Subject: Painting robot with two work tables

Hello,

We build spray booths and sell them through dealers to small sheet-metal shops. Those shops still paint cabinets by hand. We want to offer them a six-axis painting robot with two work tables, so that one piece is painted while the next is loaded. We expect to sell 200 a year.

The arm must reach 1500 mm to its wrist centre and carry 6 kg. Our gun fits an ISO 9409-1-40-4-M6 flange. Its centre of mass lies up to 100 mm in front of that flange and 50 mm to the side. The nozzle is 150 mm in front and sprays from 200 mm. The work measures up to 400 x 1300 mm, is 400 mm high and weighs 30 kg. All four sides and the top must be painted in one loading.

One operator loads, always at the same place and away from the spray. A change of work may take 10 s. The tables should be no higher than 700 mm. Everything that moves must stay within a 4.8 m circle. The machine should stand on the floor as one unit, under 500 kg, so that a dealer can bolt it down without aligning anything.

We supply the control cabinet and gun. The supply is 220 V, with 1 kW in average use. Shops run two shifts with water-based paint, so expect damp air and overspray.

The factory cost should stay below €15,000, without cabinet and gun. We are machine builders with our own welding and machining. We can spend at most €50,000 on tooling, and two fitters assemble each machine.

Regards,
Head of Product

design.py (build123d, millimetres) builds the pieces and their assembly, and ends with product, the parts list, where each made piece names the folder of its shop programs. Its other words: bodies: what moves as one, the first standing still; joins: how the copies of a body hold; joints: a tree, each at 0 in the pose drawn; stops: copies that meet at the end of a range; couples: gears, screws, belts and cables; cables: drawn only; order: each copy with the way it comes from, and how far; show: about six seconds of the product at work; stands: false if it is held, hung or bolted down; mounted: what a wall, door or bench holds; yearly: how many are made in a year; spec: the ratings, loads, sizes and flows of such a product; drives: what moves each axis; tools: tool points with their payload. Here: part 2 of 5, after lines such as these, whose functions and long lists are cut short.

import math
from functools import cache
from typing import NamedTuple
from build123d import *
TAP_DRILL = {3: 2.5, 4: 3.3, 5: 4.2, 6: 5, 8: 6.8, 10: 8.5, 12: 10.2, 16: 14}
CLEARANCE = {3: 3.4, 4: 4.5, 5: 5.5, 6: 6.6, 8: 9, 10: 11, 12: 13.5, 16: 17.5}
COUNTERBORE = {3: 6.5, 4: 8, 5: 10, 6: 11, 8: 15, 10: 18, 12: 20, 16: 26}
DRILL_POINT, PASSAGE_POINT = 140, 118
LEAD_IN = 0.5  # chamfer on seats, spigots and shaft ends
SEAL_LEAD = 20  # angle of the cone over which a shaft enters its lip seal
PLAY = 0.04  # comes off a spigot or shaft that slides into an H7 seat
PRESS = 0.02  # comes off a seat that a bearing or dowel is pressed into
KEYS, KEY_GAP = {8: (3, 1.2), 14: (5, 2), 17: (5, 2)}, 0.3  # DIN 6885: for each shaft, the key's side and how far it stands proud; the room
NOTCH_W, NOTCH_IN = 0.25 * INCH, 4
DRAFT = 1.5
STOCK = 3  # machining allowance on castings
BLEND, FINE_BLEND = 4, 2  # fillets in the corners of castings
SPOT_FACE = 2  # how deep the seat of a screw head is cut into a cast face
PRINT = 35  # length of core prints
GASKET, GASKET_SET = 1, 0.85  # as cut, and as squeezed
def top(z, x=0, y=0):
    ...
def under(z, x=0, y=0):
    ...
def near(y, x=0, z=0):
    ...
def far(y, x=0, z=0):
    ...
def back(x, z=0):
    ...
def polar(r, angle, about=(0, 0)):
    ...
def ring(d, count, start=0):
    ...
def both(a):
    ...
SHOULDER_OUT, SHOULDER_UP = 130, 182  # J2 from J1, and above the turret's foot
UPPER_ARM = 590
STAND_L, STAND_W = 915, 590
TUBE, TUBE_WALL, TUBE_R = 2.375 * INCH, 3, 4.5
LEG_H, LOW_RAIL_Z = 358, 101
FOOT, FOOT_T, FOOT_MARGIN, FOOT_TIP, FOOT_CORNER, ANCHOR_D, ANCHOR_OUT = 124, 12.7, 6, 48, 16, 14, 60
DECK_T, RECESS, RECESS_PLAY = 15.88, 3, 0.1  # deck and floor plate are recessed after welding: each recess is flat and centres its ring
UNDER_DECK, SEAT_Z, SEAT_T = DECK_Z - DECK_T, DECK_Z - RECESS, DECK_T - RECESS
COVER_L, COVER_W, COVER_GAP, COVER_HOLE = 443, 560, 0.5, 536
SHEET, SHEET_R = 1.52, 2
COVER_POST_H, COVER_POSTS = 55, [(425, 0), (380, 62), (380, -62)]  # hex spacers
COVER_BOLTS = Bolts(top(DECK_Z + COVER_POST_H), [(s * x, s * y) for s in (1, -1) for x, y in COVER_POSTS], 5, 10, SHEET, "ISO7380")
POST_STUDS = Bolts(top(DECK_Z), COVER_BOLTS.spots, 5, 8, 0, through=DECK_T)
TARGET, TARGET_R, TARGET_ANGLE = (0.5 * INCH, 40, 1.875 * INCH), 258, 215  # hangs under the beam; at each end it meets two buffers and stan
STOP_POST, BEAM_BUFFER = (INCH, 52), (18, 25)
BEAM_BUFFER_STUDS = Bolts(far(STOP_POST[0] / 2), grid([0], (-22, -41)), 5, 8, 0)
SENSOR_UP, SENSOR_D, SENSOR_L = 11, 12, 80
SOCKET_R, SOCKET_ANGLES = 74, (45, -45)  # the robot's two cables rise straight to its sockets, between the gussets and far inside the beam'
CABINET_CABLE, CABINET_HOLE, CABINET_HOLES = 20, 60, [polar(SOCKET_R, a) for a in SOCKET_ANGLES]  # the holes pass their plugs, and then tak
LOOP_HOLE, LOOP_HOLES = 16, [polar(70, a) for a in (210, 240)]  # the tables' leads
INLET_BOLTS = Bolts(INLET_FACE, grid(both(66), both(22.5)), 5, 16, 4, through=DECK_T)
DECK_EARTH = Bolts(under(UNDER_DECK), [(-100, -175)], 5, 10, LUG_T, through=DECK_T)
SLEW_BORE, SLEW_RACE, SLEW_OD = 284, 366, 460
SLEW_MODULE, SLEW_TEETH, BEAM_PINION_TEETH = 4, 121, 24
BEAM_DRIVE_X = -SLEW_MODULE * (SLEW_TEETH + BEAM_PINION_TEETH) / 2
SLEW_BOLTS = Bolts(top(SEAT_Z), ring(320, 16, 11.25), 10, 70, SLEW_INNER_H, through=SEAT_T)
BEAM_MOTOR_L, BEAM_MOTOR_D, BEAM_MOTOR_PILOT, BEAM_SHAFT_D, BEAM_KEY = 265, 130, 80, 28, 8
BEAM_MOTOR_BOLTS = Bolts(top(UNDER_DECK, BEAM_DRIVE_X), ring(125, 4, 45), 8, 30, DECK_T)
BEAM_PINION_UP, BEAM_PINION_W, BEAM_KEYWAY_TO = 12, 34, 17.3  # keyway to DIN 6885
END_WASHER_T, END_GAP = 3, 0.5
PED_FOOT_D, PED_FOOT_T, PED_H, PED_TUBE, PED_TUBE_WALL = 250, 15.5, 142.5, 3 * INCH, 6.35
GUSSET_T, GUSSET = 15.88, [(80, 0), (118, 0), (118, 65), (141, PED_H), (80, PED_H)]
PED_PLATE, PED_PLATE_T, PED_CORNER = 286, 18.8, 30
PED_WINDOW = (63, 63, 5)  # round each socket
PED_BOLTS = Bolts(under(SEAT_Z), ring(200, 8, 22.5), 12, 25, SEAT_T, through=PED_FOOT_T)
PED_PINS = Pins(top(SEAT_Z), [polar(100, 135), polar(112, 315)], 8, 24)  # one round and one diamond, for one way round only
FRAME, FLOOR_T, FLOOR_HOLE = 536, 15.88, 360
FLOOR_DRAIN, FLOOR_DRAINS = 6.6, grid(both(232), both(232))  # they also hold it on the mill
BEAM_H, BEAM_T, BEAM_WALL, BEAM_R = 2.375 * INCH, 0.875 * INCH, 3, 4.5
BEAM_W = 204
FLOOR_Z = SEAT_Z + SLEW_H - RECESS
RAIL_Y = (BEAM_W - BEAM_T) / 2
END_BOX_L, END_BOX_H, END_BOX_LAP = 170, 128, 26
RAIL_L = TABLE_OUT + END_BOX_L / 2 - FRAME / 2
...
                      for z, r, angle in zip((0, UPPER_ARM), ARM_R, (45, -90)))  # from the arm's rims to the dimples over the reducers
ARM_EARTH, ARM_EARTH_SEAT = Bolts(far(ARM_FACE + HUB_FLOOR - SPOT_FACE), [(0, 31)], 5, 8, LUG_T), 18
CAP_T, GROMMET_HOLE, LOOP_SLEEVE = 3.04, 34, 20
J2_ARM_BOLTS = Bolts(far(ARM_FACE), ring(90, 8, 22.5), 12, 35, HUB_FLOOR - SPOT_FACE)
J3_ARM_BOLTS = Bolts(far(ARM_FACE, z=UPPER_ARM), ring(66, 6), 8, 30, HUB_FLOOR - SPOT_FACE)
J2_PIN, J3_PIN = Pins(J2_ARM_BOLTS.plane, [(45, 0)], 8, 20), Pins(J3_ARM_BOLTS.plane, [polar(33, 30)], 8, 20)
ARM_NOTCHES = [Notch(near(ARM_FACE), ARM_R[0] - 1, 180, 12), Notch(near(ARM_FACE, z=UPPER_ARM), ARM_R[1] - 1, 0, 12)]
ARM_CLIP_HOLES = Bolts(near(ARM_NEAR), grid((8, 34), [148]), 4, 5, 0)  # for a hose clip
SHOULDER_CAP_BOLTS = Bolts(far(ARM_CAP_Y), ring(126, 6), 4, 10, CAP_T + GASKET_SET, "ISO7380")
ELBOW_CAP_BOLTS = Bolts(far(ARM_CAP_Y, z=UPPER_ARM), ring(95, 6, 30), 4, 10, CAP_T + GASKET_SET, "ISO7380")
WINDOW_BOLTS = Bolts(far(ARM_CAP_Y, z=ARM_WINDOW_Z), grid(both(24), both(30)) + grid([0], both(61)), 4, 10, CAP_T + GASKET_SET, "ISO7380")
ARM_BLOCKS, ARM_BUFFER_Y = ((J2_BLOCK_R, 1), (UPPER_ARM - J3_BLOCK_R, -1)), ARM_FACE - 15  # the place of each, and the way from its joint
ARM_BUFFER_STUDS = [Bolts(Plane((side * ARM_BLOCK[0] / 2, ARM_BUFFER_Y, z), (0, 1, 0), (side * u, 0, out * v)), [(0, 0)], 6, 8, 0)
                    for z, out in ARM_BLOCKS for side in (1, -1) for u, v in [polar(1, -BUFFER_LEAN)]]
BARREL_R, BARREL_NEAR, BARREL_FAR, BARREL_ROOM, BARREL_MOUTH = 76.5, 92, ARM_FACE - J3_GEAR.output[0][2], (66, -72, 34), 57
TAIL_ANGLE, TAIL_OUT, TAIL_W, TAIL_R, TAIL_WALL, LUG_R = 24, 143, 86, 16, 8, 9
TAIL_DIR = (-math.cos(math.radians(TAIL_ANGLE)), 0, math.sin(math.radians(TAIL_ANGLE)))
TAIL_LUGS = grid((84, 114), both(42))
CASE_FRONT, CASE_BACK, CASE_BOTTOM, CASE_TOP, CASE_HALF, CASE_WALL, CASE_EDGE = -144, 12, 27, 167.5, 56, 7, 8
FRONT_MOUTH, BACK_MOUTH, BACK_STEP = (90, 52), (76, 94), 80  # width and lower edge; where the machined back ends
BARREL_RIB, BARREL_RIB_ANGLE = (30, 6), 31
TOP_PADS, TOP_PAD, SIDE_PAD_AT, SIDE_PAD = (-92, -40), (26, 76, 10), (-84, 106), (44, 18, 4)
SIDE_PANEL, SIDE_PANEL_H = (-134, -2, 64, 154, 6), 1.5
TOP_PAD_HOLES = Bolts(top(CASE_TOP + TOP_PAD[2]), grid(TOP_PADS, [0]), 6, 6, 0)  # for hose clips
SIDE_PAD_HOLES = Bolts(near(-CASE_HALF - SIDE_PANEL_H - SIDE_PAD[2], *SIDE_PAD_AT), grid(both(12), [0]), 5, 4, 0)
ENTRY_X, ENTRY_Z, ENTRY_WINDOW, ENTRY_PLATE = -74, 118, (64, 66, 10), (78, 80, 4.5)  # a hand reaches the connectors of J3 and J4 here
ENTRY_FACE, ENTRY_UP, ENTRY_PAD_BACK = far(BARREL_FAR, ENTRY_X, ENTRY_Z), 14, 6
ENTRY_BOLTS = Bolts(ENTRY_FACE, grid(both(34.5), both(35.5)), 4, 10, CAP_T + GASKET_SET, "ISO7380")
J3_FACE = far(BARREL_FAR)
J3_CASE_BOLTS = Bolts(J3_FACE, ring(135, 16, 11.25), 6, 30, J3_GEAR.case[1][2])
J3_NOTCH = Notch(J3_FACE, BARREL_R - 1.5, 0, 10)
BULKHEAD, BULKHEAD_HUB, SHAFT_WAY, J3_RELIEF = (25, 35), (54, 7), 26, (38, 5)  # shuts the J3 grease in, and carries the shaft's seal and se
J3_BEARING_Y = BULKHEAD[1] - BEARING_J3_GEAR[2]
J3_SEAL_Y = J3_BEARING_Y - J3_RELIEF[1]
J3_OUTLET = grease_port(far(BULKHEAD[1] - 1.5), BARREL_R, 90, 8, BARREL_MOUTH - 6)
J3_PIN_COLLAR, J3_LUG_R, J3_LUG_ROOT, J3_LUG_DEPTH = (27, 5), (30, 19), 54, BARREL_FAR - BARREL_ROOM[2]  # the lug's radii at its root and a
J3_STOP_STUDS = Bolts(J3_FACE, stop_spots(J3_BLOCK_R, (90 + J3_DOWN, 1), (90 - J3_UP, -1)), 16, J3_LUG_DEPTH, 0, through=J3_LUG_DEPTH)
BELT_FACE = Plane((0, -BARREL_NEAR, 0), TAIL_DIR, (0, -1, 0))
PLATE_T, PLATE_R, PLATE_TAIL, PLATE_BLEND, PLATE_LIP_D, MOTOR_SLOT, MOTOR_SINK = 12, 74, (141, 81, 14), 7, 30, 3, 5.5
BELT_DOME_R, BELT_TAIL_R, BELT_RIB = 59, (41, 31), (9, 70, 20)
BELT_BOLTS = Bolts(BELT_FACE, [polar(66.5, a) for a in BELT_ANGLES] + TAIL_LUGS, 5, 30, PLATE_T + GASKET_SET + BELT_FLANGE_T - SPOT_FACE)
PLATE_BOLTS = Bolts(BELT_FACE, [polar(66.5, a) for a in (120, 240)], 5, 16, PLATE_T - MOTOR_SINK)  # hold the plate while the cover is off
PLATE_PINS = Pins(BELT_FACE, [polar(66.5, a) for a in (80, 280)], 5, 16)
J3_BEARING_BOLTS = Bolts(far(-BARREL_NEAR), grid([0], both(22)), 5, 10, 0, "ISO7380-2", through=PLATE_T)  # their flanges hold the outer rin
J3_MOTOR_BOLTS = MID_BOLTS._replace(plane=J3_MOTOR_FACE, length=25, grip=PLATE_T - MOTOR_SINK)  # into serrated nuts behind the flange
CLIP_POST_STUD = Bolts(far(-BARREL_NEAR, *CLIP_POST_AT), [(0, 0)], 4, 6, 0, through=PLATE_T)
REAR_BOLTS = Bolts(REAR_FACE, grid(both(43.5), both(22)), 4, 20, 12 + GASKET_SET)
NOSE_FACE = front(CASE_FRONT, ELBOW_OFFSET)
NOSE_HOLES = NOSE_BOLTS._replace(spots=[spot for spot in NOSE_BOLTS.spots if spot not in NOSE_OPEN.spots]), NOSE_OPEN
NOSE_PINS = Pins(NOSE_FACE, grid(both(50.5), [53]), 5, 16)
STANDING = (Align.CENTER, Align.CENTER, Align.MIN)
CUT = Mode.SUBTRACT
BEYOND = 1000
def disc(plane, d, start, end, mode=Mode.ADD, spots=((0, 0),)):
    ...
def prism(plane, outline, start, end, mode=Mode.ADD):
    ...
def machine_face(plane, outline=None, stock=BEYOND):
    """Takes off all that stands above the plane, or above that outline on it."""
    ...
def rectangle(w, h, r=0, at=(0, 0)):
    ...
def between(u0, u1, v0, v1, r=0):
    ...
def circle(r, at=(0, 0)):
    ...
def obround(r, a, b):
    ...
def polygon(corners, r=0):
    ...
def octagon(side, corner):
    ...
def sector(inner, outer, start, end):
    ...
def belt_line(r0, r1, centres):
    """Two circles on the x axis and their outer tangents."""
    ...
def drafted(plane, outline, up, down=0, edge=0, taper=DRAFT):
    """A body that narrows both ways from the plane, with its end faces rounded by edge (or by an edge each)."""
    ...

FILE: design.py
def blend_in(body, r=BLEND):
    """Joins a body to the casting, with a fillet where the two meet."""
    add(body)
    fillet(edges(Select.NEW), r)


def revolved(corners, plane=Plane.XY, blends=()):
    """(radius, z) corners turned about the plane's normal; blends are (corner, radius)."""
    with BuildPart() as body:
        with BuildSketch(Plane.XZ) as section:
            add(polygon(corners))
            for corner, r in blends:
                fillet(section.vertices().sort_by_distance((*corner, 0))[0], r)
        revolve(axis=Axis.Z)
    return body.part.moved(plane.location)


def profile(steps, inside=False, edge=LEAD_IN, cone=None):
    """The (radius, z) corners along steps of (diameter, from, to), with every edge that stands out broken; cone is (z, drop) of the one that enters a lip seal."""
    out, corners = -1 if inside else 1, []
    for k, (d, start, end) in enumerate(steps):
        for z, way, other in ((start, 1, k - 1), (end, -1, k + 1)):
            rise = out * (d - steps[other][0]) / 2 if 0 <= other < len(steps) else d
            drop = length = edge if rise > edge else 0
            if drop and cone and cone[0] == z:
                drop, length = cone[1], round(cone[1] / math.tan(math.radians(SEAL_LEAD)), 1)
            corners += [(d / 2 - out * drop, z), (d / 2, z + way * length)][::way] if drop else [(d / 2, z)]
    return [corner for corner, before in zip(corners, [None, *corners]) if not before or math.dist(corner, before) > 1e-6]


def turned(steps, bores=(), edge=LEAD_IN, cone=None):
    """A round body from its outer steps, less the steps of a bore that runs right through."""
    hole = profile(bores, True, edge) if bores else [(0, steps[0][1]), (0, steps[-1][2])]
    return revolved(profile(steps, False, edge, cone) + hole[::-1])


def seat(plane, d, depth, spots=((0, 0),)):
    """A bore with a lead-in."""
    with Locations(*[plane.location * Pos(u, v) for u, v in spots]):
        add(revolved([(0, 0), (d / 2 + LEAD_IN, 0), (d / 2, -LEAD_IN), (d / 2, -depth), (0, -depth)]), mode=CUT)


def seat_for(bearing):
    _, d, width = bearing
    return d - PRESS, width


def point_of(d, angle=DRILL_POINT):
    return d / 2 / math.tan(math.radians(angle / 2))


def tapped(*sets):
    holes = []
    for bolts in sets:
        r, core, deep = bolts.m / 2, TAP_DRILL[bolts.m] / 2, bolts.drill_depth
        tip = point_of(2 * core, PASSAGE_POINT if bolts.passage else DRILL_POINT)
        floor = [(0, -deep)] if bolts.through else [(core, -bolts.tap_depth), (core, -deep), (0, -deep - tip)]
        hole = revolved([(0, 0), (r, 0), (r, -bolts.tap_depth), *floor])
        holes += [hole.moved(bolts.plane.location * Pos(u, v)) for u, v in bolts.spots]
    add(holes, mode=CUT)


def clearance(bolts, counterbore=0):
    """The holes that the screws pass, with a counterbore or spot face of that height."""
    disc(bolts.plane, CLEARANCE[bolts.m], 0, bolts.grip, CUT, bolts.spots)
    if counterbore:
        disc(bolts.plane, COUNTERBORE[bolts.m], bolts.grip, bolts.grip + counterbore, CUT, bolts.spots)


def reamed(*sets):
    """A blind hole is drilled 2 deeper than it is reamed."""
    for plane, spots, d, depth, through in sets:
        core = d / 2 - 0.1
        floor = [(0, -depth)] if through else [(core, -depth), (core, -depth - 2), (0, -depth - 2 - point_of(2 * core))]
        with Locations(*[plane.location * Pos(u, v) for u, v in spots]):
            add(revolved([(0, 0), (d / 2 + LEAD_IN, 0), (d / 2, -LEAD_IN), (d / 2, -depth), *floor]), mode=CUT)


def notched(*notches):
    for notch in notches:
        prism(notch.plane, obround(NOTCH_W / 2, *notch.line), -notch.depth, 0, CUT)


def plate(outline, thickness, *holes):
    """A flat piece; holes are (diameter, spots) or outlines."""
    with BuildPart() as piece:
        with BuildSketch():
            add(outline)
            for hole in holes:
                if isinstance(hole, tuple):
                    with Locations(*hole[1]):
                        Circle(hole[0] / 2, mode=CUT)
                else:
                    add(hole, mode=CUT)
        extrude(amount=thickness)
    return piece.part


def passing(bolts):
    return CLEARANCE[bolts.m], bolts.spots


def box_tube(w, h, wall, r, length):
    """Along x about the origin, w along y."""
    with BuildPart() as tube:
        with BuildSketch(Plane.YZ):
            RectangleRounded(w, h, r)
            RectangleRounded(w - 2 * wall, h - 2 * wall, r - wall, mode=CUT)
        extrude(amount=length / 2, both=True)
    return tube.part


def gear_outline(module, teeth, backlash):
    """Involute teeth of 20 degrees, the first on +x."""
    pitch_r, pressure = module * teeth / 2, math.radians(20)
    base_r, root_r, tip_r = pitch_r * math.cos(pressure), pitch_r - 1.25 * module, pitch_r + module

    def half(r):
        slope = math.acos(min(base_r / r, 1))
        return math.degrees((math.pi * module / 2 - backlash) / 2 / pitch_r + math.tan(pressure) - pressure - math.tan(slope) + slope)

    start = max(base_r, root_r)
    radii = [start + (tip_r - start) * f for f in ((0, 0.15, 0.4, 0.7, 1) if teeth < 50 else (0, 0.5, 1))]
    step, blend = 360 / teeth, 0.45 * module if root_r < start else 0
    foot = half(start) + math.degrees(math.asin(blend / (root_r + blend)))
    with BuildLine() as tooth:
        for side in (-1, 1):
            flank = [polar(r, side * half(r)) for r in radii]
            Spline(*flank) if teeth < 50 else ThreePointArc(*flank)
            if blend:
                neck = Line(flank[0], polar(math.sqrt(root_r ** 2 + 2 * root_r * blend), side * half(start)))
                TangentArc(neck @ 1, polar(root_r, side * foot), tangent=neck % 1)
        ThreePointArc(*[polar(tip_r, side * half(tip_r)) for side in (-1, 0, 1)])
        ThreePointArc(polar(root_r, foot), polar(root_r, step / 2), polar(root_r, step - foot))
    return Face(Wire([edge.rotate(Axis.Z, k * step) for k in range(teeth) for edge in tooth.edges()]))


def backlash_of(module):
    return 0.05 * module


def keyway(width, to, start, end, mode=CUT):
    prism(Plane.XY, between(0, to, -width / 2, width / 2), start, end, mode)


def key_on(d, start, end):
    """The key of a bought shaft; it looks to +y."""
    side, proud = KEYS[d]
    prism(Plane.XY, between(0.01 - side / 2, side / 2 - 0.01, 0, d / 2 + proud), start, end)


def keyway_in(d, start, end):
    side, proud = KEYS[d]
    prism(Plane.XY, between(-side / 2, side / 2, 0, d / 2 + proud + KEY_GAP), start, end, CUT)


# ================================================================ stand
def make_foot():
    """The leg stands on the origin, and the point lies outward."""
    low = -TUBE / 2 - FOOT_MARGIN
    high = low + FOOT
    outline = polygon([(low, low), (high - FOOT_CORNER, low), (high, low + FOOT_CORNER), (high, high - FOOT_TIP), (high - FOOT_TIP, high),
                       (low + FOOT_CORNER, high), (low, high - FOOT_CORNER)], 4)
    return plate(outline, FOOT_T, (ANCHOR_D, [(ANCHOR_OUT, 0), (0, ANCHOR_OUT)]))


def stand_tube(length):
    return box_tube(TUBE, TUBE, TUBE_WALL, TUBE_R, length)


def make_leg():
    return stand_tube(LEG_H)


def make_long_rail():
    return stand_tube(STAND_L - 2 * TUBE)


def make_short_rail():
    return stand_tube(STAND_W - 2 * TUBE)


SENSOR_SPOTS = ring(2 * TARGET_R, 2, TARGET_ANGLE)
DECK_PLANE, DECK_TAPS = top(UNDER_DECK), (SLEW_BOLTS, POST_STUDS, INLET_BOLTS, DECK_EARTH)
CABLE_WAYS = (CABINET_HOLE, CABINET_HOLES), (LOOP_HOLE, LOOP_HOLES)


def make_deck():
    with BuildPart() as deck:
        add(plate(rectangle(STAND_L, STAND_W, TUBE_R), DECK_T, *CABLE_WAYS))
        seat(top(DECK_T), SLEW_RACE + RECESS_PLAY, RECESS)
        seat(top(DECK_T, BEAM_DRIVE_X), BEAM_MOTOR_PILOT, DECK_T)
        for bolts in (PED_BOLTS, BEAM_MOTOR_BOLTS):
            clearance(bolts.seen_from(DECK_PLANE))
        reamed(PED_PINS.seats(SEAT_T).seen_from(DECK_PLANE))
        tapped(*[bolts.seen_from(DECK_PLANE) for bolts in DECK_TAPS])
        disc(Plane.XY, SENSOR_D, 0, DECK_T, CUT, SENSOR_SPOTS)  # M12 x 1
    return deck.part


def make_stop_post():
    side, high = STOP_POST
    with BuildPart() as post:
        Box(side, side, high, align=STANDING)
        tapped(BEAM_BUFFER_STUDS)
    return post.part


def flange_on(edge_middle, outward, length, height, t=SHEET, r=SHEET_R):
    """A flange folded up by 90 degrees from a sheet that lies on z = 0; edge_middle is where the bend starts."""
    across = Vector(*outward, 0)
    with BuildPart() as flange:
        with BuildSketch(Plane((*edge_middle, 0), across, across.cross(Vector(0, 0, 1)))):
            with BuildLine():
                CenterArc((0, r + t), r + t, -90, 90)
                Polyline((r + t, r + t), (r + t, height), (r, height), (r, r + t))
                CenterArc((0, r + t), r, -90, 90)
                Line((0, t), (0, 0))
            make_face()
        extrude(amount=length / 2, both=True)
    return flange.part


BEND_ZONE = SHEET + SHEET_R
COVER_FLAT = (COVER_GAP / 2, COVER_L - BEND_ZONE, -COVER_W / 2 + BEND_ZONE, COVER_W / 2 - BEND_ZONE)
COVER_H = COVER_POST_H + SHEET - COVER_GAP
COVER_HOLES = [(COVER_HOLE, [(0, 0)]), (CLEARANCE[COVER_BOLTS.m], COVER_POSTS)]


def make_deck_cover():
    """One half, lying on its back."""
    x0, x1, y0, y1 = COVER_FLAT
    with BuildPart() as cover:
        add(plate(between(*COVER_FLAT), SHEET, *COVER_HOLES))
        add(flange_on((x1, 0), (1, 0), y1 - y0, COVER_H))
        for side in (-1, 1):
            add(flange_on(((x0 + x1) / 2, side * y1), (0, side), x1 - x0, COVER_H))
    return cover.part


def make_beam_pinion():
    with BuildPart() as pinion:
        prism(Plane.XY, gear_outline(SLEW_MODULE, BEAM_PINION_TEETH, backlash_of(SLEW_MODULE)), 0, BEAM_PINION_W)
        add(turned(*BEAM_PINION_BLANK), mode=Mode.INTERSECT)
        keyway(BEAM_KEY, BEAM_KEYWAY_TO, 0, BEAM_PINION_W)
    return pinion.part


BEAM_PINION_BLANK = [(SLEW_MODULE * (BEAM_PINION_TEETH + 2), 0, BEAM_PINION_W)], [(BEAM_SHAFT_D, 0, BEAM_PINION_W)]


def make_pedestal_foot():
    with BuildPart() as foot:
        add(plate(circle(PED_FOOT_D / 2), PED_FOOT_T, *CABLE_WAYS))
        reamed(PED_PINS.holes(PED_FOOT_T).seen_from(PED_PINS.plane))
        tapped(PED_BOLTS.seen_from(PED_PINS.plane))
    return foot.part


def make_pedestal_tube():
    return plate(circle(PED_TUBE / 2), PED_H, circle(PED_TUBE / 2 - PED_TUBE_WALL))


def make_gusset():
    return plate(polygon(GUSSET), GUSSET_T)


def make_pedestal_plate():
    """z = 0 is the seat of the robot."""
    with BuildPart() as seat_plate:
        prism(Plane.XY, octagon(PED_PLATE, PED_CORNER), -PED_PLATE_T, 0)
        for angle in SOCKET_ANGLES:
            prism(Plane.XY.rotated((0, 0, angle)), rectangle(*PED_WINDOW, (SOCKET_R, 0)), -PED_PLATE_T, 0, CUT)
        reamed(BASE_PINS.seats(PED_PLATE_T))
        tapped(BASE_BOLTS)
    return seat_plate.part


def bracket_bolts(k, z):
    """The screws of the chain's fixed (0) or moving (1) end, on a face at that height."""
    return BRACKET_BOLTS._replace(plane=Plane((*polar(CHAIN_R[k], CHAIN_ENDS[k]), z), (*polar(1, CHAIN_ENDS[k] - 90), 0), (0, 0, 1)))


SHELF_TAPS = bracket_bolts(0, SHELF_T)._replace(through=SHELF_T)


def make_shelf():
    """It is notched for the two gussets that carry it."""
    knee, half = GUSSET[1][0], GUSSET_T / 2
    with BuildPart() as shelf:
        add(plate(sector(*SHELF), SHELF_T, between(-half, half, 0, knee), between(-knee, 0, -half, half)))
        tapped(SHELF_TAPS)
    return shelf.part


def guide(r, start, end):
    return plate(sector(r, r + SHEET, 0, end - start), CHAIN)


def make_inner_guide():
    return guide(*GUIDES[0])


def make_outer_guide():
    return guide(*GUIDES[1])


# ================================================================ beam and tables
FLOOR_TAPS = bracket_bolts(1, FLOOR_T), BEAM_CLIPS.seen_from(top(FLOOR_Z))

def make_floor_plate():
    with BuildPart() as floor:
        add(plate(rectangle(FRAME, FRAME, BEAM_R), FLOOR_T, (FLOOR_HOLE, [(0, 0)]), (FLOOR_DRAIN, FLOOR_DRAINS), passing(FLOOR_BOLTS)))
        seat(under(0), SLEW_OD + RECESS_PLAY, RECESS)
        tapped(*FLOOR_TAPS)
    return floor.part


def make_target():
    return plate(rectangle(*TARGET[:2]), TARGET[2])


def beam_tube(length):
    return box_tube(BEAM_T, BEAM_H, BEAM_WALL, BEAM_R, length)


def mitres():
    """Both ends of a member of the frame; +y is the outside."""
    prism(Plane.XY, polygon([(-FRAME / 2 - 1, BEAM_T / 2 + 1), (FRAME / 2 + 1, BEAM_T / 2 + 1), (0, (BEAM_T - FRAME) / 2)]), -BEAM_H, BEAM_H, Mode.INTERSECT)


def make_frame_side():
    with BuildPart() as side:
        add(beam_tube(FRAME))
        mitres()
    return side.part


def make_frame_end():
    """Solid bar, as it takes the rails' bending into the floor plate."""
    with BuildPart() as end:
        Box(FRAME, BEAM_T, BEAM_H)
        mitres()
        disc(far(0, -RAIL_Y), LOOP_HOLE, -BEAM_T, BEAM_T, CUT)  # for a table's lead
    return end.part


RAIL_TAPS = END_BOX_BOLTS._replace(plane=near(-BEAM_T / 2, (RAIL_L - END_BOX_L) / 2, END_BOX_SCREW_UP - BEAM_H / 2))  # through both walls


def make_beam_rail():
    """The table is at its +x end."""
    with BuildPart() as rail:
        add(beam_tube(RAIL_L))
        disc(Plane.XY, BEAM_CABLE_HOLE, -BEAM_H, 0, CUT, [(RAIL_L / 2 - RAIL_HOLE_BACK, 0)])
        tapped(RAIL_TAPS)
    return rail.part


def make_rung():
    return beam_tube(BEAM_W - 2 * BEAM_T)


def make_spindle_plate():
    with BuildPart() as spindle:
        add(plate(rectangle(END_BOX_L - 2 * SPINDLE_INSET, BEAM_W - 2 * SPINDLE_INSET, 6), SPINDLE_T, (TABLE_DRIVE_PILOT + 0.4, [(0, 0)])))
        tapped(TABLE_DRIVE_BOLTS.seen_from(top(-SPINDLE_T)), BRUSH_STUD)
    return spindle.part


END_BOX_HALF = END_BOX_L / 2 - BEND_ZONE, BEAM_W / 2 - SHEET_R
END_BOX_HOLES = [(u, END_BOX_H + END_BOX_SCREW_UP) for u in END_BOX_SCREWS]


def make_end_box():
    x, y = END_BOX_HALF
    with BuildPart() as box:
        add(plate(rectangle(2 * x, 2 * y), SHEET))
        for side in (-1, 1):
            add(flange_on((side * x, 0), (side, 0), 2 * y, END_BOX_H - COVER_GAP))
            add(flange_on((0, side * y), (0, side), 2 * x, END_BOX_H + END_BOX_LAP))
        disc(near(0), CLEARANCE[END_BOX_BOLTS.m], -BEAM_W, BEAM_W, CUT, END_BOX_HOLES)
    return box.part


TABLE_HUB = [(HUB_D, -HUB_RECESS[1], HUB_H - HUB_RECESS[1]), (HUB_PIN[0], HUB_H - HUB_RECESS[1], HUB_H - HUB_RECESS[1] + HUB_PIN[1])]
HUB_TAPS, HUB_DOWEL_SEAT = TABLE_BOLTS._replace(plane=top(HUB_H - HUB_RECESS[1])), HUB_DOWEL.seats(HUB_H - HUB_RECESS[1])


def make_table_hub():
    """z = 0 lies on the gearhead's flange."""
    with BuildPart() as hub:
        add(turned(TABLE_HUB))
        seat(under(-HUB_RECESS[1]), *HUB_RECESS)
        clearance(HUB_BOLTS, HUB_H)
        reamed(HUB_DOWEL_SEAT)
        tapped(HUB_TAPS, FIXTURE_HOLES)
    return hub.part


TABLE_SINK = 2.24 * TABLE_BOLTS.m


def make_table():
    with BuildPart() as table:
        add(plate(rectangle(TABLE_L, TABLE_W, TABLE_R), TABLE_T, (HUB_PIN[0] + 0.4, [(0, 0)]), passing(FIXTURE_HOLES)))
        with Locations(top(TABLE_T)), Locations(*TABLE_BOLTS.spots):
            CounterSinkHole(CLEARANCE[TABLE_BOLTS.m] / 2, TABLE_SINK / 2, counter_sink_angle=90)
    return table.part


# ================================================================ base
SLOPE = math.tan(math.radians(DRAFT))


@cache
def base_skin():
    """The casting's outside; the mould parts at the top of the flange."""
    parting, high = top(BASE_FLANGE_T), BASE_H + STOCK
    foot, neck = (BASE_CONE_R, BASE_FLANGE_T), (BASE_NECK_R, BASE_NECK_Z)
    with BuildPart() as skin:
        add(revolved([(0, BASE_FLANGE_T), foot, neck, (BASE_NECK_R - SLOPE * (high - BASE_NECK_Z), high), (0, high)]))
        blend_in(drafted(parting, between(0, BOX_OUT + 2 * STOCK, -BOX_W / 2, BOX_W / 2, BOX_EDGE + 4), BOX_H - BASE_FLANGE_T, edge=BOX_EDGE))
        add(revolved([(0, 0), (BASE_FLANGE / 2 - 6, 0), (BASE_FLANGE / 2 - 6, BASE_FLANGE_T), foot, neck, (0, BASE_NECK_Z)], blends=[(foot, BASE_BLEND)]))
        blend_in(drafted(top(BOX_H - BOX_EDGE), rectangle(*BOX_PAD, 8, (BOX_PAD_X, 0)), BOX_PAD_Z + STOCK - BOX_H + BOX_EDGE, taper=3), FINE_BLEND)
        add(drafted(parting, octagon(BASE_FLANGE, BASE_CORNER), 0, BASE_FLANGE_T + STOCK))
    return skin.part


@cache
def base_room():
    """The core, with its print below."""
    roof, foot = BASE_H - BASE_ROOF, BASE_CONE_R - BASE_WALL
    shoulder = (BASE_NECK_R - BASE_WALL - 2, roof)
    with BuildPart() as room:
        add(revolved([(0, -STOCK - PRINT), (foot - 4, -STOCK - PRINT), (foot, 0), (foot, BASE_FLANGE_T), shoulder, (0, roof)], blends=[(shoulder, 8)]))
        prism(back(0), between(BOX_WALL - BOX_W / 2, BOX_W / 2 - BOX_WALL, BASE_FLANGE_T + BOX_WALL, BOX_H - BOX_WALL, 5), 0, BOX_OUT - BOX_WALL - 2)
        fillet(room.faces().sort_by(Axis.X)[-1].edges(), FINE_BLEND)
    return room.part


def make_base():
    with BuildPart() as base:
        add(base_skin())
        add(base_room(), mode=CUT)
        for face in (under(0), top(BASE_H), LID_FACE):
            machine_face(face)
        machine_face(top(BOX_PAD_Z), rectangle(BOX_PAD[0] + 2, BOX_PAD[1] + 2, 0, (BOX_PAD_X, 0)), 2 * STOCK)
        disc(Plane.XY, SOCKET_RECESS[0], 0, SOCKET_RECESS[1], CUT)
        seat(top(BASE_H), *BASE_RECESS)
        seat(top(BASE_H - BASE_RECESS[1]), SEAL_J1[0], BASE_ROOF)
        prism(LID_FACE, rectangle(*LID_WINDOW, LID_R), -BOX_WALL - 4, 0, CUT)
        clearance(CARRIER_BOLTS, 4)
        clearance(BASE_BOLTS, 4)
        reamed(BASE_PINS.holes(BASE_FLANGE_T), J1_PIN.seats())
        notched(BASE_NOTCH)
        disc(top(BASE_H - BASE_RECESS[1]), J1_DRAIN_D, -J1_DRAIN_DOWN, 0, CUT, [(0, J1_DRAIN_R)])
        tapped(LID_BOLTS, STOP_BOLTS, STOP_STUD, J1_OUTLET, SOCKET_PLATE_BOLTS)
    return base.part


STANDOFF_D = 4.2  # clinch standoff M3
LID_HOLES = LID_BOLTS.spots + [(u, v + TRAY_Z - LID_FACE.origin.Z) for u, v in TRAY_BOLTS.spots]


def make_base_lid():
    with BuildPart() as lid:
        add(plate(rectangle(*LID, LID_R), LID_T, (CLEARANCE[LID_BOLTS.m], LID_HOLES)))
        tapped(LID_EARTH)
    return lid.part


SOCKET_PLATE_SINK = 2.24 * SOCKET_PLATE_BOLTS.m


def make_socket_plate():
    """z = 0 is its inner face."""
    with BuildPart() as piece:
        disc(Plane.XY, SOCKET_PLATE_D, -SOCKET_PLATE_T, 0)
        disc(Plane.XY, SOCKET_WAY, -SOCKET_PLATE_T, 0, CUT, CABINET_HOLES)
        with Locations(SOCKET_BOLTS.plane), Locations(*SOCKET_PLATE_BOLTS.spots):
            CounterSinkHole(CLEARANCE[SOCKET_PLATE_BOLTS.m] / 2, SOCKET_PLATE_SINK / 2, counter_sink_angle=90)
        tapped(SOCKET_BOLTS, STAY_BOLTS)
    return piece.part


def make_socket_spacer():
    return plate(rectangle(SOCKET_FLANGE, SOCKET_FLANGE), SOCKET_SPACER_H, circle(SOCKET_SPACER_BORE / 2), (CLEARANCE[SOCKET_BOLTS.m], SOCKET_HOLES))


STAY_FLAT = (0, STAY_X - TRAY_R, -STAY_W / 2, STAY_W / 2)
STAY_FOLD = (STAY_FLAT[1], 0), (1, 0), STAY_W, STAY_H


def make_harness_stay():
    with BuildPart() as stay:
        add(plate(between(*STAY_FLAT), TRAY_T, passing(STAY_BOLTS)))
        add(flange_on(*STAY_FOLD, TRAY_T, TRAY_R))
        disc(STAY_GRIP, GROMMET_HOLE, -TRAY_T, 0, CUT)
        tapped(EARTH_BAR_BOLTS)
    return stay.part


TRAY_FLAT = (-TRAY[0] / 2, TRAY[0] / 2 - TRAY_T - TRAY_R, -TRAY[1] / 2, TRAY[1] / 2)
TRAY_FOLD = (TRAY_FLAT[1], 0), (1, 0), TRAY[1], TRAY_FLANGE
STANDOFFS = [(v, -u) for u, v in BOARD_HOLES]


def make_tray():
    with BuildPart() as tray:
        add(plate(between(*TRAY_FLAT), TRAY_T, (STANDOFF_D, STANDOFFS)))
        add(flange_on(*TRAY_FOLD, TRAY_T, TRAY_R))
        tapped(TRAY_BOLTS)
    return tray.part


def make_lid_gasket():
    return plate(rectangle(*LID, LID_R), GASKET, passing(LID_BOLTS), rectangle(*LID_WINDOW, LID_R))


def make_backup_board():
    return plate(rectangle(*BOARD), BOARD_T, (3.2, BOARD_HOLES), (2.64, [(-s * HOLDER_HOLES[0], CELL_Y + s * HOLDER_HOLES[1]) for s in (-1, 1)]))


def make_stop_block():
    """The two cheeks lead the pin into its seat, and it bends between them."""
    with BuildPart() as block:
        prism(Plane.XY, rectangle(*STOP_FOOT[:2], 4), 0, STOP_FOOT[2])
        prism(Plane.XY, rectangle(*STOP_BLOCK[:2], 4), 0, STOP_BLOCK[2])
        machine_face(top(STOP_SEAT), rectangle(STOP_GAP, STOP_FOOT[1]))
        disc(Plane.XY, STOP_PIN_D, 0, STOP_SEAT, CUT)
        clearance(STOP_BOLTS.seen_from(STOP_BOLTS.plane))
    return block.part


CABLE_TUBE_INSIDE = [(CABLE_TUBE_BORE, CABLE_TUBE[0][1], CABLE_TUBE[-1][2])]


def make_cable_tube():
    return turned(CABLE_TUBE, CABLE_TUBE_INSIDE, cone=CABLE_TUBE_CONE)


# ================================================================ turret
PARTING = near(0)  # turret, elbow and tilt body part on the arm's middle plane
J2_AT = (-SHOULDER_OUT, SHOULDER_UP)
J1_BEARING_Z = GEAR_ROOM[1]
# H7, with end play: the outer ring, whose load stands still, slides in; the inner ring is pressed onto the centre gear first
J1_BEARING_SEAT = (BEARING_J1[1], BEARING_J1[2] + END_GAP)
J1_RELIEF = (80, 0.5)  # frees the bearing's inner ring
J1_SEAL_Z = J1_BEARING_Z + J1_BEARING_SEAT[1] + J1_RELIEF[1]
PAD_RECESS = between(J1_MOTOR_AT[0] - MOTOR_PAD / 2 - 3, J1_MOTOR_AT[0] + MOTOR_PAD / 2 + 9, J1_MOTOR_AT[1] - MOTOR_PAD / 2 - 9, J1_MOTOR_AT[1] + BIG.square / 2 + 2, 7)


def slab(z0, z1, reach=200):
    """All between two heights at the parting, with draft toward both halves of the mould."""
    return drafted(PARTING, between(-reach, reach, z0, z1), reach, reach)


@cache
def turret_skin():
    x, y = J1_MOTOR_AT
    low = 0.5 - STOCK - SLOPE * TURRET_FLANGE_R
    with BuildPart() as flange:
        disc(Plane.XY, 2 * TURRET_FLANGE_R, -20, 30)
        add(slab(low, TURRET_FLANGE_T + 1.5), mode=Mode.INTERSECT)
    with BuildPart() as lug:
        (tip, root), (inner, outer, width, depth), buried = LUG_TOP, LUG_NOSE, 8 - DRUM_R
        add(drafted(PARTING, polygon([(-LUG_OUT, LUG_UNDER), (buried, LUG_UNDER), (buried, root + 2), (-LUG_OUT, tip)], 1), LUG_W / 2, LUG_W / 2))
        blend_in(drafted(PARTING, between(-outer, -inner, -depth, tip / 2, 3), width / 2, width / 2, 2), NOSE_BLEND)
    with BuildPart() as drum:
        disc(Plane.XY, 2 * DRUM_R, -20, DRUM_H + 10)
        add(slab(low, DRUM_H + 1), mode=Mode.INTERSECT)
    with BuildPart() as boss:
        disc(Plane.XY, 2 * MOTOR_BOSS_R, -20, MOTOR_PAD_Z, spots=[J1_MOTOR_AT])
        add(slab(low, MOTOR_PAD_Z - 10), mode=Mode.INTERSECT)
    with BuildPart() as skin:
        add(drafted(PARTING, polygon(WEB, 12), WEB_NEAR, WEB_FAR, (2, 5)))
        blend_in(drafted(PARTING, circle(RING_R, J2_AT), RING_NEAR, RING_FAR + STOCK, (4, 0)))
        blend_in(drafted(PARTING, circle(RIM_R, J2_AT), RIM_NEAR, edge=3))
        add(drafted(PARTING, polygon(SCOOP, 4), SCOOP_NEAR, edge=2))
        blend_in(drum.part, FINE_BLEND)
        blend_in(boss.part)
        blend_in(flange.part, FINE_BLEND)
        blend_in(lug.part, FINE_BLEND)
        blend_in(drafted(PARTING, between(x - MOTOR_PAD / 2 - 2, x + MOTOR_PAD / 2 + 2, MOTOR_PAD_UNDER, MOTOR_PAD_Z + 2 * STOCK), MOTOR_PAD / 2 - y - 1), FINE_BLEND)
        blend_in(drafted(GREASE_BOSS.offset(-14), circle(12), 14, edge=2, taper=3), FINE_BLEND)
        for u, v in J2_STOP_STUDS.spots:
            ear = obround(J2_EAR_R, (J2_AT[0] + 0.8 * u, J2_AT[1] - 0.8 * v), (J2_AT[0] + u, J2_AT[1] - v))
            add(drafted(PARTING, ear, RING_NEAR, RING_FAR + STOCK))
        add(drafted(far(0, z=CABLE_WINDOW_Z), circle(CABLE_WAY / 2 - 5), WEB_FAR + 1, taper=-3), mode=CUT)
        fillet(skin.edges(Select.NEW), FINE_BLEND)
    return skin.part


@cache
def gear_core():
    """The room of the J1 gears and the cable way above it, with its print below."""
    spigot, _, _ = J1_GEAR.case[0]
    r, high, way = spigot / 2 - STOCK, CABLE_WINDOW_Z + CABLE_WAY / 2, CABLE_WAY / 2
    seat_floor, step, seal_floor, roof = (r, 13), (GEAR_ROOM[0] / 2, J1_BEARING_Z), (BEARING_J1[1] / 2 - STOCK, J1_SEAL_Z - STOCK), (way, high)
    with BuildPart() as core:
        add(revolved([(0, -PRINT - 6), (r, -PRINT), seat_floor, (step[0], seat_floor[1]), step, (seal_floor[0], J1_BEARING_Z), seal_floor, (way, seal_floor[1]), roof, (0, high + 6)],
                     blends=[(seat_floor, BLEND), (step, FINE_BLEND), (seal_floor, BLEND), (roof, 10)]))
        disc(Plane.XY, PINION_ROOM[0], 13, PINION_ROOM[1], spots=[J1_MOTOR_AT])
    return core.part


@cache
def shoulder_core():
    r, floor = J2_GEAR.case[0][0] / 2 - STOCK, J2_GEAR.case[0][1] + STOCK - 1
    motor = -RING_FAR - J2_MOTOR_Y - STOCK
    recess, way, neck = (RIM_RECESS / 2 - STOCK, motor), J2_WAY / 2, J2_WALL_WAY / 2
    dry, wet = ((way, y - RING_FAR) for y in J2_WALL)
    return revolved([(0, motor - PRINT), (recess[0] - 1, motor - PRINT), recess, (way, motor), dry, (neck, dry[1]), (neck, wet[1]), wet, (way, floor),
                     (r, floor), (r, STOCK), (r - 2, STOCK + PRINT), (0, STOCK + PRINT)], J2_FACE, [(recess, FINE_BLEND), (dry, FINE_BLEND), (wet, BLEND), ((r, floor), BLEND)])


J1_SPIGOT_SEAT = (round(J1_GEAR.case[0][0]), 0.5 - J1_GEAR.case[0][1])
J2_SPIGOT_SEAT = (round(J2_GEAR.case[0][0]), 1 - J2_GEAR.case[0][1])
BIG_PILOT_SEAT = (BIG.pilot[0], BIG.pilot[1] + 1)
J2_FACE_TO = SHOULDER_UP - DRUM_H - 2  # the reducer's face ends above the drum
J2_SEAL_FACE = far(J2_WALL[1], *J2_AT)


def make_turret():
    with BuildPart() as turret:
        add(turret_skin())
        add([gear_core(), shoulder_core()], mode=CUT)
        machine_face(under(0), circle(TURRET_FLANGE_R + FINE_BLEND))
        seat(under(0), *J1_SPIGOT_SEAT)
        seat(under(J1_BEARING_Z), *J1_BEARING_SEAT)
        disc(under(J1_SEAL_Z), J1_RELIEF[0], 0, J1_RELIEF[1], CUT)
        seat(under(J1_SEAL_Z), *SEAL_J1[1:])
        machine_face(top(MOTOR_PAD_Z), PAD_RECESS, 3 * STOCK)
        seat(J1_MOTOR_BOLTS.plane, *BIG_PILOT_SEAT)
        disc(J1_MOTOR_BOLTS.plane, PINION_HOLE, PINION_ROOM[1] - MOTOR_PAD_Z, 0, CUT)
        machine_face(J2_FACE, between(-BEYOND, BEYOND, -BEYOND, J2_FACE_TO), 2 * STOCK)
        machine_face(J2_FACE, circle(J2_EAR_R, J2_STOP_STUDS.spots[1]), 2 * STOCK)
        seat(J2_FACE, *J2_SPIGOT_SEAT)
        seat(J2_SEAL_FACE, *SEAL_J2[1:])
        machine_face(J2_MOTOR_BOLTS.plane, circle(RIM_RECESS / 2), RIM_NEAR)
        seat(J2_MOTOR_BOLTS.plane, *BIG_PILOT_SEAT)
        seat(J2_FACE, STOP_PIN_D, J2_PIN_SEAT, J2_STOP_STUDS.spots)
        notched(TURRET_NOTCH, J2_NOTCH)
        tapped(J1_CASE_BOLTS, J1_MOTOR_BOLTS, J2_MOTOR_BOLTS, J2_CASE_BOLTS, J2_STOP_STUDS, GREASE_PLUG, J2_OUTLET)
    return turret.part


J1_PINION_BLANK = [(J1_MODULE * (J1_PINION_TEETH + 2), 0, J1_PINION_W), (J1_PINION_HUB, J1_PINION_W, J1_PINION_L)], [(BIG.shaft[0], 0, J1_PINION_L)]


def make_j1_pinion():
    with BuildPart() as pinion:
        prism(Plane.XY, gear_outline(J1_MODULE, J1_PINION_TEETH, backlash_of(J1_MODULE)), 0, J1_PINION_L)
        add(turned(*J1_PINION_BLANK), mode=Mode.INTERSECT)
        keyway(BIG_KEY, J1_KEYWAY_TO, 0, J1_PINION_L)
    return pinion.part


RELIEF_D, RELIEF_W = {12: 9.4, 16: 13}, 4  # DIN 76, behind each thread


def stud_steps(studs):
    return [(studs.m, -studs.length, -RELIEF_W), (RELIEF_D[studs.m], -RELIEF_W, 0)]


J3_PIN_STEPS = stud_steps(J3_STOP_STUDS) + [(J3_PIN_COLLAR[0], 0, J3_PIN_COLLAR[1]), (STOP_PIN_D, J3_PIN_COLLAR[1], STOP_PIN_L)]
LONG_PIN_STEPS, LONG_PIN_EDGE = stud_steps(STOP_STUD) + [(STOP_PIN_D - PLAY, 0, LONG_PIN_L)], 1


def stop_pin(steps, edge):
    (flats, depth), length = STOP_PIN_FLATS, steps[-1][2]
    with BuildPart() as pin:
        add(turned(steps, edge=edge))
        for side in (-1, 1):
            prism(Plane.XY, rectangle(STOP_PIN_D, STOP_PIN_D, 0, (side * (flats + STOP_PIN_D) / 2, 0)), length - depth, length, CUT)
    return pin.part


def make_stop_pin():
    return stop_pin(J3_PIN_STEPS, LEAD_IN)


def make_long_stop_pin():
    return stop_pin(LONG_PIN_STEPS, LONG_PIN_EDGE)


# ================================================================ upper arm
ARM_PARTING = near(ARM_MID)
ARM_ENDS = (0, UPPER_ARM)


def arm_outline(inset=0):
    """Two round ends joined by hollow flanks."""
    low, high = (ARM_SWEEP + r for r in ARM_R)
    v = (low ** 2 - high ** 2 + UPPER_ARM ** 2) / 2 / UPPER_ARM
    u = math.sqrt(low ** 2 - v ** 2)
    r0, r1 = (r - inset for r in ARM_R)
    a, b, waist = (u * r0 / low, v * r0 / low), (u * r1 / high, UPPER_ARM + (v - UPPER_ARM) * r1 / high), (u - ARM_SWEEP - inset, v)
    with BuildSketch() as sketch:
        with BuildLine():
            ThreePointArc((-a[0], a[1]), (0, -r0), a)
            ThreePointArc(a, waist, b)
            ThreePointArc(b, (0, UPPER_ARM + r1), (-b[0], b[1]))
            ThreePointArc((-b[0], b[1]), (-waist[0], waist[1]), (-a[0], a[1]))
        make_face()
    return sketch.sketch


def window_outline(size, z=0):
    return obround(size[0] / 2, (0, z - (size[1] - size[0]) / 2), (0, z + (size[1] - size[0]) / 2))


def buffer_seat(z, out, side, along, stock=0):
    """A point (x, z) of the leaning seat on one side of a block, so far along it away from the joint."""
    return side * (ARM_BLOCK[0] / 2 + stock + along * math.tan(math.radians(BUFFER_LEAN))), z + out * along

@cache
def arm_skin():
    half = ARM_FAR - ARM_MID
    with BuildPart() as skin:
        add(drafted(ARM_PARTING, arm_outline(), half, half, ARM_EDGE))
        for z, pad, cap in zip(ARM_ENDS, ARM_PAD_R, ARM_CAP_R):
            blend_in(drafted(ARM_PARTING, circle(pad + 1, (0, z)), ARM_MID - ARM_FACE + STOCK), FINE_BLEND)
            blend_in(drafted(ARM_PARTING, circle(cap + 2, (0, z)), 0, ARM_CAP_Y - ARM_MID + STOCK), FINE_BLEND)
            add(drafted(near(ARM_FACE + HUB_DIMPLE[1]), circle(HUB_DIMPLE[0] / 2, (0, z)), HUB_DIMPLE[1] + 2 * STOCK, taper=-10), mode=CUT)
        blend_in(drafted(ARM_PARTING, window_outline([size + 4 for size in ARM_WINDOW_COVER], ARM_WINDOW_Z), 0, ARM_CAP_Y - ARM_MID + STOCK), FINE_BLEND)
        for z, out in ARM_BLOCKS:
            outline = polygon([buffer_seat(z, out, side, along, STOCK + 0.5) for side in (1, -1) for along in both(side * ARM_BLOCK[1] / 2)], 4)
            blend_in(drafted(near(ARM_NEAR + 1), outline, ARM_BLOCK[2], edge=3, taper=2), FINE_BLEND)
    return skin.part


@cache
def arm_room():
    """The core: its prints stand in the two hub mouths and in the window."""
    half, out = ARM_FAR - ARM_MID - ARM_WALL, ARM_CAP_Y + STOCK + PRINT - ARM_MID
    with BuildPart() as room:
        add(drafted(ARM_PARTING, arm_outline(ARM_WALL), half, half, 6))
        for z, pad in zip(ARM_ENDS, ARM_PAD_R):
            disc(far(ARM_FACE, z=z), 2 * pad + 4, 0, HUB_FLOOR, CUT)
        for z in ARM_RIBS:
            prism(top(z), between(-ARM_R[0], ARM_R[0], ARM_NEAR, ARM_NEAR + ARM_WALL + 7), -4, 4, CUT)
        for z, mouth in zip(ARM_ENDS, ARM_MOUTH_R):
            add(drafted(ARM_PARTING, circle(mouth + 1, (0, z)), 0, out))
        add(drafted(ARM_PARTING, window_outline([size + 2 for size in ARM_WINDOW], ARM_WINDOW_Z), 0, out))
    return room.part


ARM_PILOT_SEATS = [(near(ARM_FACE, z=z), round(gear.output[1][0]), 4) for z, gear in zip(ARM_ENDS, (J2_GEAR, J3_GEAR))]
ARM_BLOCK_CUTS = [polygon([buffer_seat(z, out, side, end * (ARM_BLOCK[1] / 2 + 2), stock) for end, stock in ((-1, 0), (1, 0), (1, 10), (-1, 10))])
                  for z, out in ARM_BLOCKS for side in (-1, 1)]


def make_upper_arm():
    with BuildPart() as arm:
        add(arm_skin())
        add(arm_room(), mode=CUT)
        machine_face(far(ARM_CAP_Y))
        for (face, d, depth), pad in zip(ARM_PILOT_SEATS, ARM_PAD_R):
            machine_face(face, circle(pad + 2), 2 * STOCK)
            seat(face, d, depth)
        for outline in ARM_BLOCK_CUTS:
            machine_face(near(ARM_FACE), outline, ARM_BLOCK[2])
        disc(ARM_EARTH.plane, ARM_EARTH_SEAT, 0, 2 * SPOT_FACE, CUT, ARM_EARTH.spots)
        clearance(J2_ARM_BOLTS, 4)
        clearance(J3_ARM_BOLTS, 4)
        reamed(J2_PIN.holes(), J3_PIN.holes())
        notched(*ARM_NOTCHES)
        tapped(SHOULDER_CAP_BOLTS, ELBOW_CAP_BOLTS, WINDOW_BOLTS, HUB_PLUGS, J2_INLET, J3_INLET, ARM_EARTH, ARM_CLIP_HOLES, *ARM_BUFFER_STUDS)
    return arm.part


def make_shoulder_cap():
    return plate(circle(ARM_CAP_R[0]), CAP_T, passing(SHOULDER_CAP_BOLTS), circle(GROMMET_HOLE / 2))


def make_elbow_cap():
    return plate(circle(ARM_CAP_R[1]), CAP_T, passing(ELBOW_CAP_BOLTS), circle(GROMMET_HOLE / 2))


def make_window_cover():
    return plate(window_outline(ARM_WINDOW_COVER), CAP_T, passing(WINDOW_BOLTS))


def make_shoulder_gasket():
    return plate(circle(ARM_CAP_R[0]), GASKET, passing(SHOULDER_CAP_BOLTS), circle(ARM_MOUTH_R[0] + 1))


def make_elbow_gasket():
    return plate(circle(ARM_CAP_R[1]), GASKET, passing(ELBOW_CAP_BOLTS), circle(ARM_MOUTH_R[1] + 1))


def make_window_gasket():
    return plate(window_outline(ARM_WINDOW_COVER), GASKET, passing(WINDOW_BOLTS), window_outline([size + 2 for size in ARM_WINDOW]))


# ================================================================ elbow
TAIL_PARTING = Plane((0, 0, 0), TAIL_DIR, (0, -1, 0))


@cache
def elbow_skin():
    to_near, to_far = BARREL_NEAR + STOCK, BARREL_FAR + STOCK
    with BuildPart() as case:
        add(drafted(PARTING, between(CASE_FRONT - STOCK - 1, CASE_BACK + STOCK + 1, CASE_BOTTOM, CASE_TOP), CASE_HALF, CASE_HALF))
        fillet([edge for edge in case.edges().filter_by(Axis.X) if abs(edge.center().Y) > 1 and edge.center().Z > CASE_TOP / 2], CASE_EDGE)
    with BuildPart() as tail:
        add(drafted(TAIL_PARTING, between(0, TAIL_OUT, -TAIL_W / 2, TAIL_W / 2, TAIL_R), to_near, CASE_HALF - 1, (0, 5)))
        blend_in([drafted(TAIL_PARTING, circle(LUG_R, spot), to_near, CASE_HALF - 12, (0, 4)) for spot in TAIL_LUGS], FINE_BLEND)
    with BuildPart() as skin:
        add(case.part)
        blend_in(drafted(PARTING, circle(BARREL_R), to_near, to_far))
        add(tail.part)
        rib = between(BARREL_R - 20, BARREL_R + BARREL_RIB[1], -BARREL_RIB[0] / 2, BARREL_RIB[0] / 2, 5)
        blend_in(drafted(PARTING.rotated((0, -BARREL_RIB_ANGLE, 0)), rib, BARREL_NEAR - 6, BARREL_FAR - 6, 2), FINE_BLEND)
        add([drafted(far(0), circle(J3_EAR_R, spot), to_far) for spot in J3_STOP_STUDS.spots])
        for x in TOP_PADS:
            blend_in(drafted(PARTING, rectangle(TOP_PAD[0], 2 * TOP_PAD[2], 4, (x, CASE_TOP)), TOP_PAD[1] / 2, TOP_PAD[1] / 2, 2))
        pad = rectangle(ENTRY_PLATE[0] + 2 + ENTRY_PAD_BACK, ENTRY_PLATE[1] + 2, ENTRY_PLATE[2] + 1, (ENTRY_PAD_BACK / 2, 0))
        add(drafted(far(CASE_HALF - 3, ENTRY_X, ENTRY_Z), pad, to_far - CASE_HALF + 3))
        add(drafted(near(1 - CASE_HALF), between(*SIDE_PANEL), SIDE_PANEL_H + 1, taper=20))
        u, v = SIDE_PAD_AT
        reach = (SIDE_PAD[0] - SIDE_PAD[1]) / 2
        blend_in(drafted(near(1 - CASE_HALF - SIDE_PANEL_H), obround(SIDE_PAD[1] / 2, (u - reach, v), (u + reach, v)), SIDE_PAD[2] + 1, edge=1.5, taper=5), FINE_BLEND)
    return skin.part


def bulkhead():
    (low, high), hub, end, rim = BULKHEAD, BULKHEAD_HUB[0] / 2, BULKHEAD_HUB[1], BARREL_ROOM[0] + 1
    seat_r, floor = BEARING_J3_GEAR[1] / 2 - STOCK, J3_BEARING_Y + STOCK
    return revolved([(SHAFT_WAY / 2, end), (hub, end), (hub, low), (rim, low), (rim, high), (seat_r, high), (seat_r, floor), (SHAFT_WAY / 2, floor)], far(0), [((hub, low), BLEND)])


def stop_lug(u, v):
    """It tapers from the barrel's ring to a pin of J3, and blends into the case's wall."""
    r, _, low = BARREL_ROOM
    with BuildSketch() as outline:
        with Locations(Rot(0, 0, math.degrees(math.atan2(v, u))) * Pos(J3_LUG_ROOT, 0)):
            add(belt_line(*J3_LUG_R, math.hypot(u, v) - J3_LUG_ROOT))
    with BuildPart() as lug:
        disc(far(0), 4 * BARREL_R, CASE_HALF - CASE_WALL, CASE_HALF)
        prism(far(0), outline.sketch, low, CASE_HALF)
        fillet(edges(Select.NEW), BLEND)
        disc(far(0), 2 * r, low, CASE_HALF, CUT)
    return lug.part


@cache
def elbow_room():
    """One core for barrel, motor tail and case, with a print in each of the five mouths."""
    r, y0, y1 = BARREL_ROOM
    inner, roof, out = CASE_HALF - CASE_WALL, CASE_TOP - CASE_WALL, BARREL_NEAR + STOCK + PRINT
    tail = between(0, TAIL_OUT - TAIL_WALL, TAIL_WALL - TAIL_W / 2, TAIL_W / 2 - TAIL_WALL, TAIL_R - TAIL_WALL)
    with BuildPart() as room:
        add(drafted(PARTING, between(CASE_FRONT + 18, CASE_BACK - 14, CASE_BOTTOM + CASE_WALL + 1, roof, 5), inner, inner, 3))
        add(drafted(TAIL_PARTING, tail, 0, inner - 2, (0, 3)))
        prism(TAIL_PARTING, tail, 0, BARREL_NEAR - 10)
        disc(far(0), 2 * BARREL_R - 2, y1, CASE_HALF, CUT)
        disc(far(0), 2 * r, y0, y1)
        add(drafted(near(y0), circle(BARREL_MOUTH + 1), out + y0))
        add(drafted(TAIL_PARTING.offset(BARREL_NEAR - 10), tail, out - BARREL_NEAR + 10))
        add(drafted(far(y1), circle(BARREL_MOUTH), BARREL_FAR + STOCK + PRINT - y1))
        add(bulkhead(), mode=CUT)
        add(drafted(PARTING, between(CASE_FRONT - PRINT, CASE_FRONT + 30, FRONT_MOUTH[1], roof + 0.5, 3), FRONT_MOUTH[0] / 2, FRONT_MOUTH[0] / 2))
        add(drafted(PARTING, between(CASE_BACK - 30, CASE_BACK + PRINT, BACK_MOUTH[1], roof - 1, 3), BACK_MOUTH[0] / 2, BACK_MOUTH[0] / 2))
        for spot in J3_STOP_STUDS.spots:
            add(stop_lug(*spot), mode=CUT)
        add(drafted(far(inner - 4, ENTRY_X, ENTRY_Z), rectangle(*[size + 1 for size in ENTRY_WINDOW]), BARREL_FAR + STOCK + PRINT - inner))
    return room.part


J3_SPIGOT_SEAT = (round(J3_GEAR.case[0][0]), 1 - J3_GEAR.case[0][1])


def make_elbow_housing():
    with BuildPart() as elbow:
        add(elbow_skin())
        add(elbow_room(), mode=CUT)
        for face in (BELT_FACE, J3_FACE, NOSE_FACE):
            machine_face(face)
        machine_face(back(CASE_BACK), between(-BEYOND, BEYOND, BACK_STEP, BEYOND))
        seat(J3_FACE, *J3_SPIGOT_SEAT)
        seat(far(BULKHEAD[1]), *seat_for(BEARING_J3_GEAR))
        disc(far(J3_SEAL_Y), J3_RELIEF[0], 0, J3_RELIEF[1], CUT)
        seat(far(J3_SEAL_Y), *SEAL_J3[1:])
        reamed(PLATE_PINS.seats(), NOSE_PINS.seats())
        notched(J3_NOTCH)
        tapped(J3_CASE_BOLTS, J3_STOP_STUDS, J3_OUTLET, BELT_BOLTS, PLATE_BOLTS, *NOSE_HOLES, REAR_BOLTS, ENTRY_BOLTS, TOP_PAD_HOLES, SIDE_PAD_HOLES)
    return elbow.part


def make_entry_plate():
    return plate(rectangle(*ENTRY_PLATE), CAP_T, passing(ENTRY_BOLTS), circle(GROMMET_HOLE / 2, (0, -ENTRY_UP)))


def make_entry_gasket():
    return plate(rectangle(*ENTRY_PLATE), GASKET, passing(ENTRY_BOLTS), rectangle(*[size + 2 for size in ENTRY_WINDOW]))


@cache
def pear_outline():
    with BuildSketch() as sketch:
        Circle(PLATE_R)
        add(between(0, PLATE_TAIL[0], -PLATE_TAIL[1] / 2, PLATE_TAIL[1] / 2, PLATE_TAIL[2]))
        with Locations(*TAIL_LUGS):
            Circle(LUG_R - 2)
        fillet(sketch.vertices().filter_by(lambda v: abs(abs(v.Y) - PLATE_TAIL[1] / 2) < 0.01 and abs(v.X) < PLATE_TAIL[0] - PLATE_TAIL[2] - 1), PLATE_BLEND)
    return sketch.sketch


def slot(d, at, along=(1, 0)):
    """A hole drawn out by the travel that tensions a belt."""
    return obround(d / 2, *[(at[0] + s * along[0] * MOTOR_SLOT / 2, at[1] + s * along[1] * MOTOR_SLOT / 2) for s in (-1, 1)])


J3_MOTOR_SPOTS, J3_SLOT_W = [(J3_BELT_CENTRES + u, v) for u, v in J3_MOTOR_BOLTS.spots], 5.6
PLATE_PIN_HOLES = PLATE_PINS.holes(PLATE_T).seen_from(BELT_FACE)


def make_belt_plate():
    """Carries the J3 motor in slots, and the outer bearing of the J3 shaft."""
    with BuildPart() as piece:
        add(plate(pear_outline(), PLATE_T, passing(BELT_BOLTS), circle(PLATE_LIP_D / 2), slot(MID.pilot[0] + 0.2, (J3_BELT_CENTRES, 0)),
                  *[slot(J3_SLOT_W, spot) for spot in J3_MOTOR_SPOTS]))
        clearance(PLATE_BOLTS.seen_from(BELT_FACE), MOTOR_SINK)
        seat(under(0), *seat_for(BEARING_J3))
        reamed(PLATE_PIN_HOLES)
        tapped(CLIP_POST_STUD.seen_from(BELT_FACE), J3_BEARING_BOLTS.seen_from(BELT_FACE))
        for spot in J3_MOTOR_SPOTS:
            prism(Plane.XY, slot(COUNTERBORE[J3_MOTOR_BOLTS.m], spot), PLATE_T - MOTOR_SINK, PLATE_T, CUT)
    return piece.part


def belt_dome(inset=0):
    with BuildSketch() as sketch:
        Circle(BELT_DOME_R - inset)
        add(belt_line(BELT_TAIL_R[0] - inset, BELT_TAIL_R[1] - inset, J3_BELT_CENTRES))
        fillet(sketch.vertices().filter_by(lambda v: 1 < v.X < BELT_DOME_R - inset - 1), 12 + inset)
    return sketch.sketch


def make_belt_gasket():
    return plate(pear_outline(), GASKET, passing(BELT_BOLTS), belt_dome())


BELT_COVER_PARTING = top(1 - STOCK)
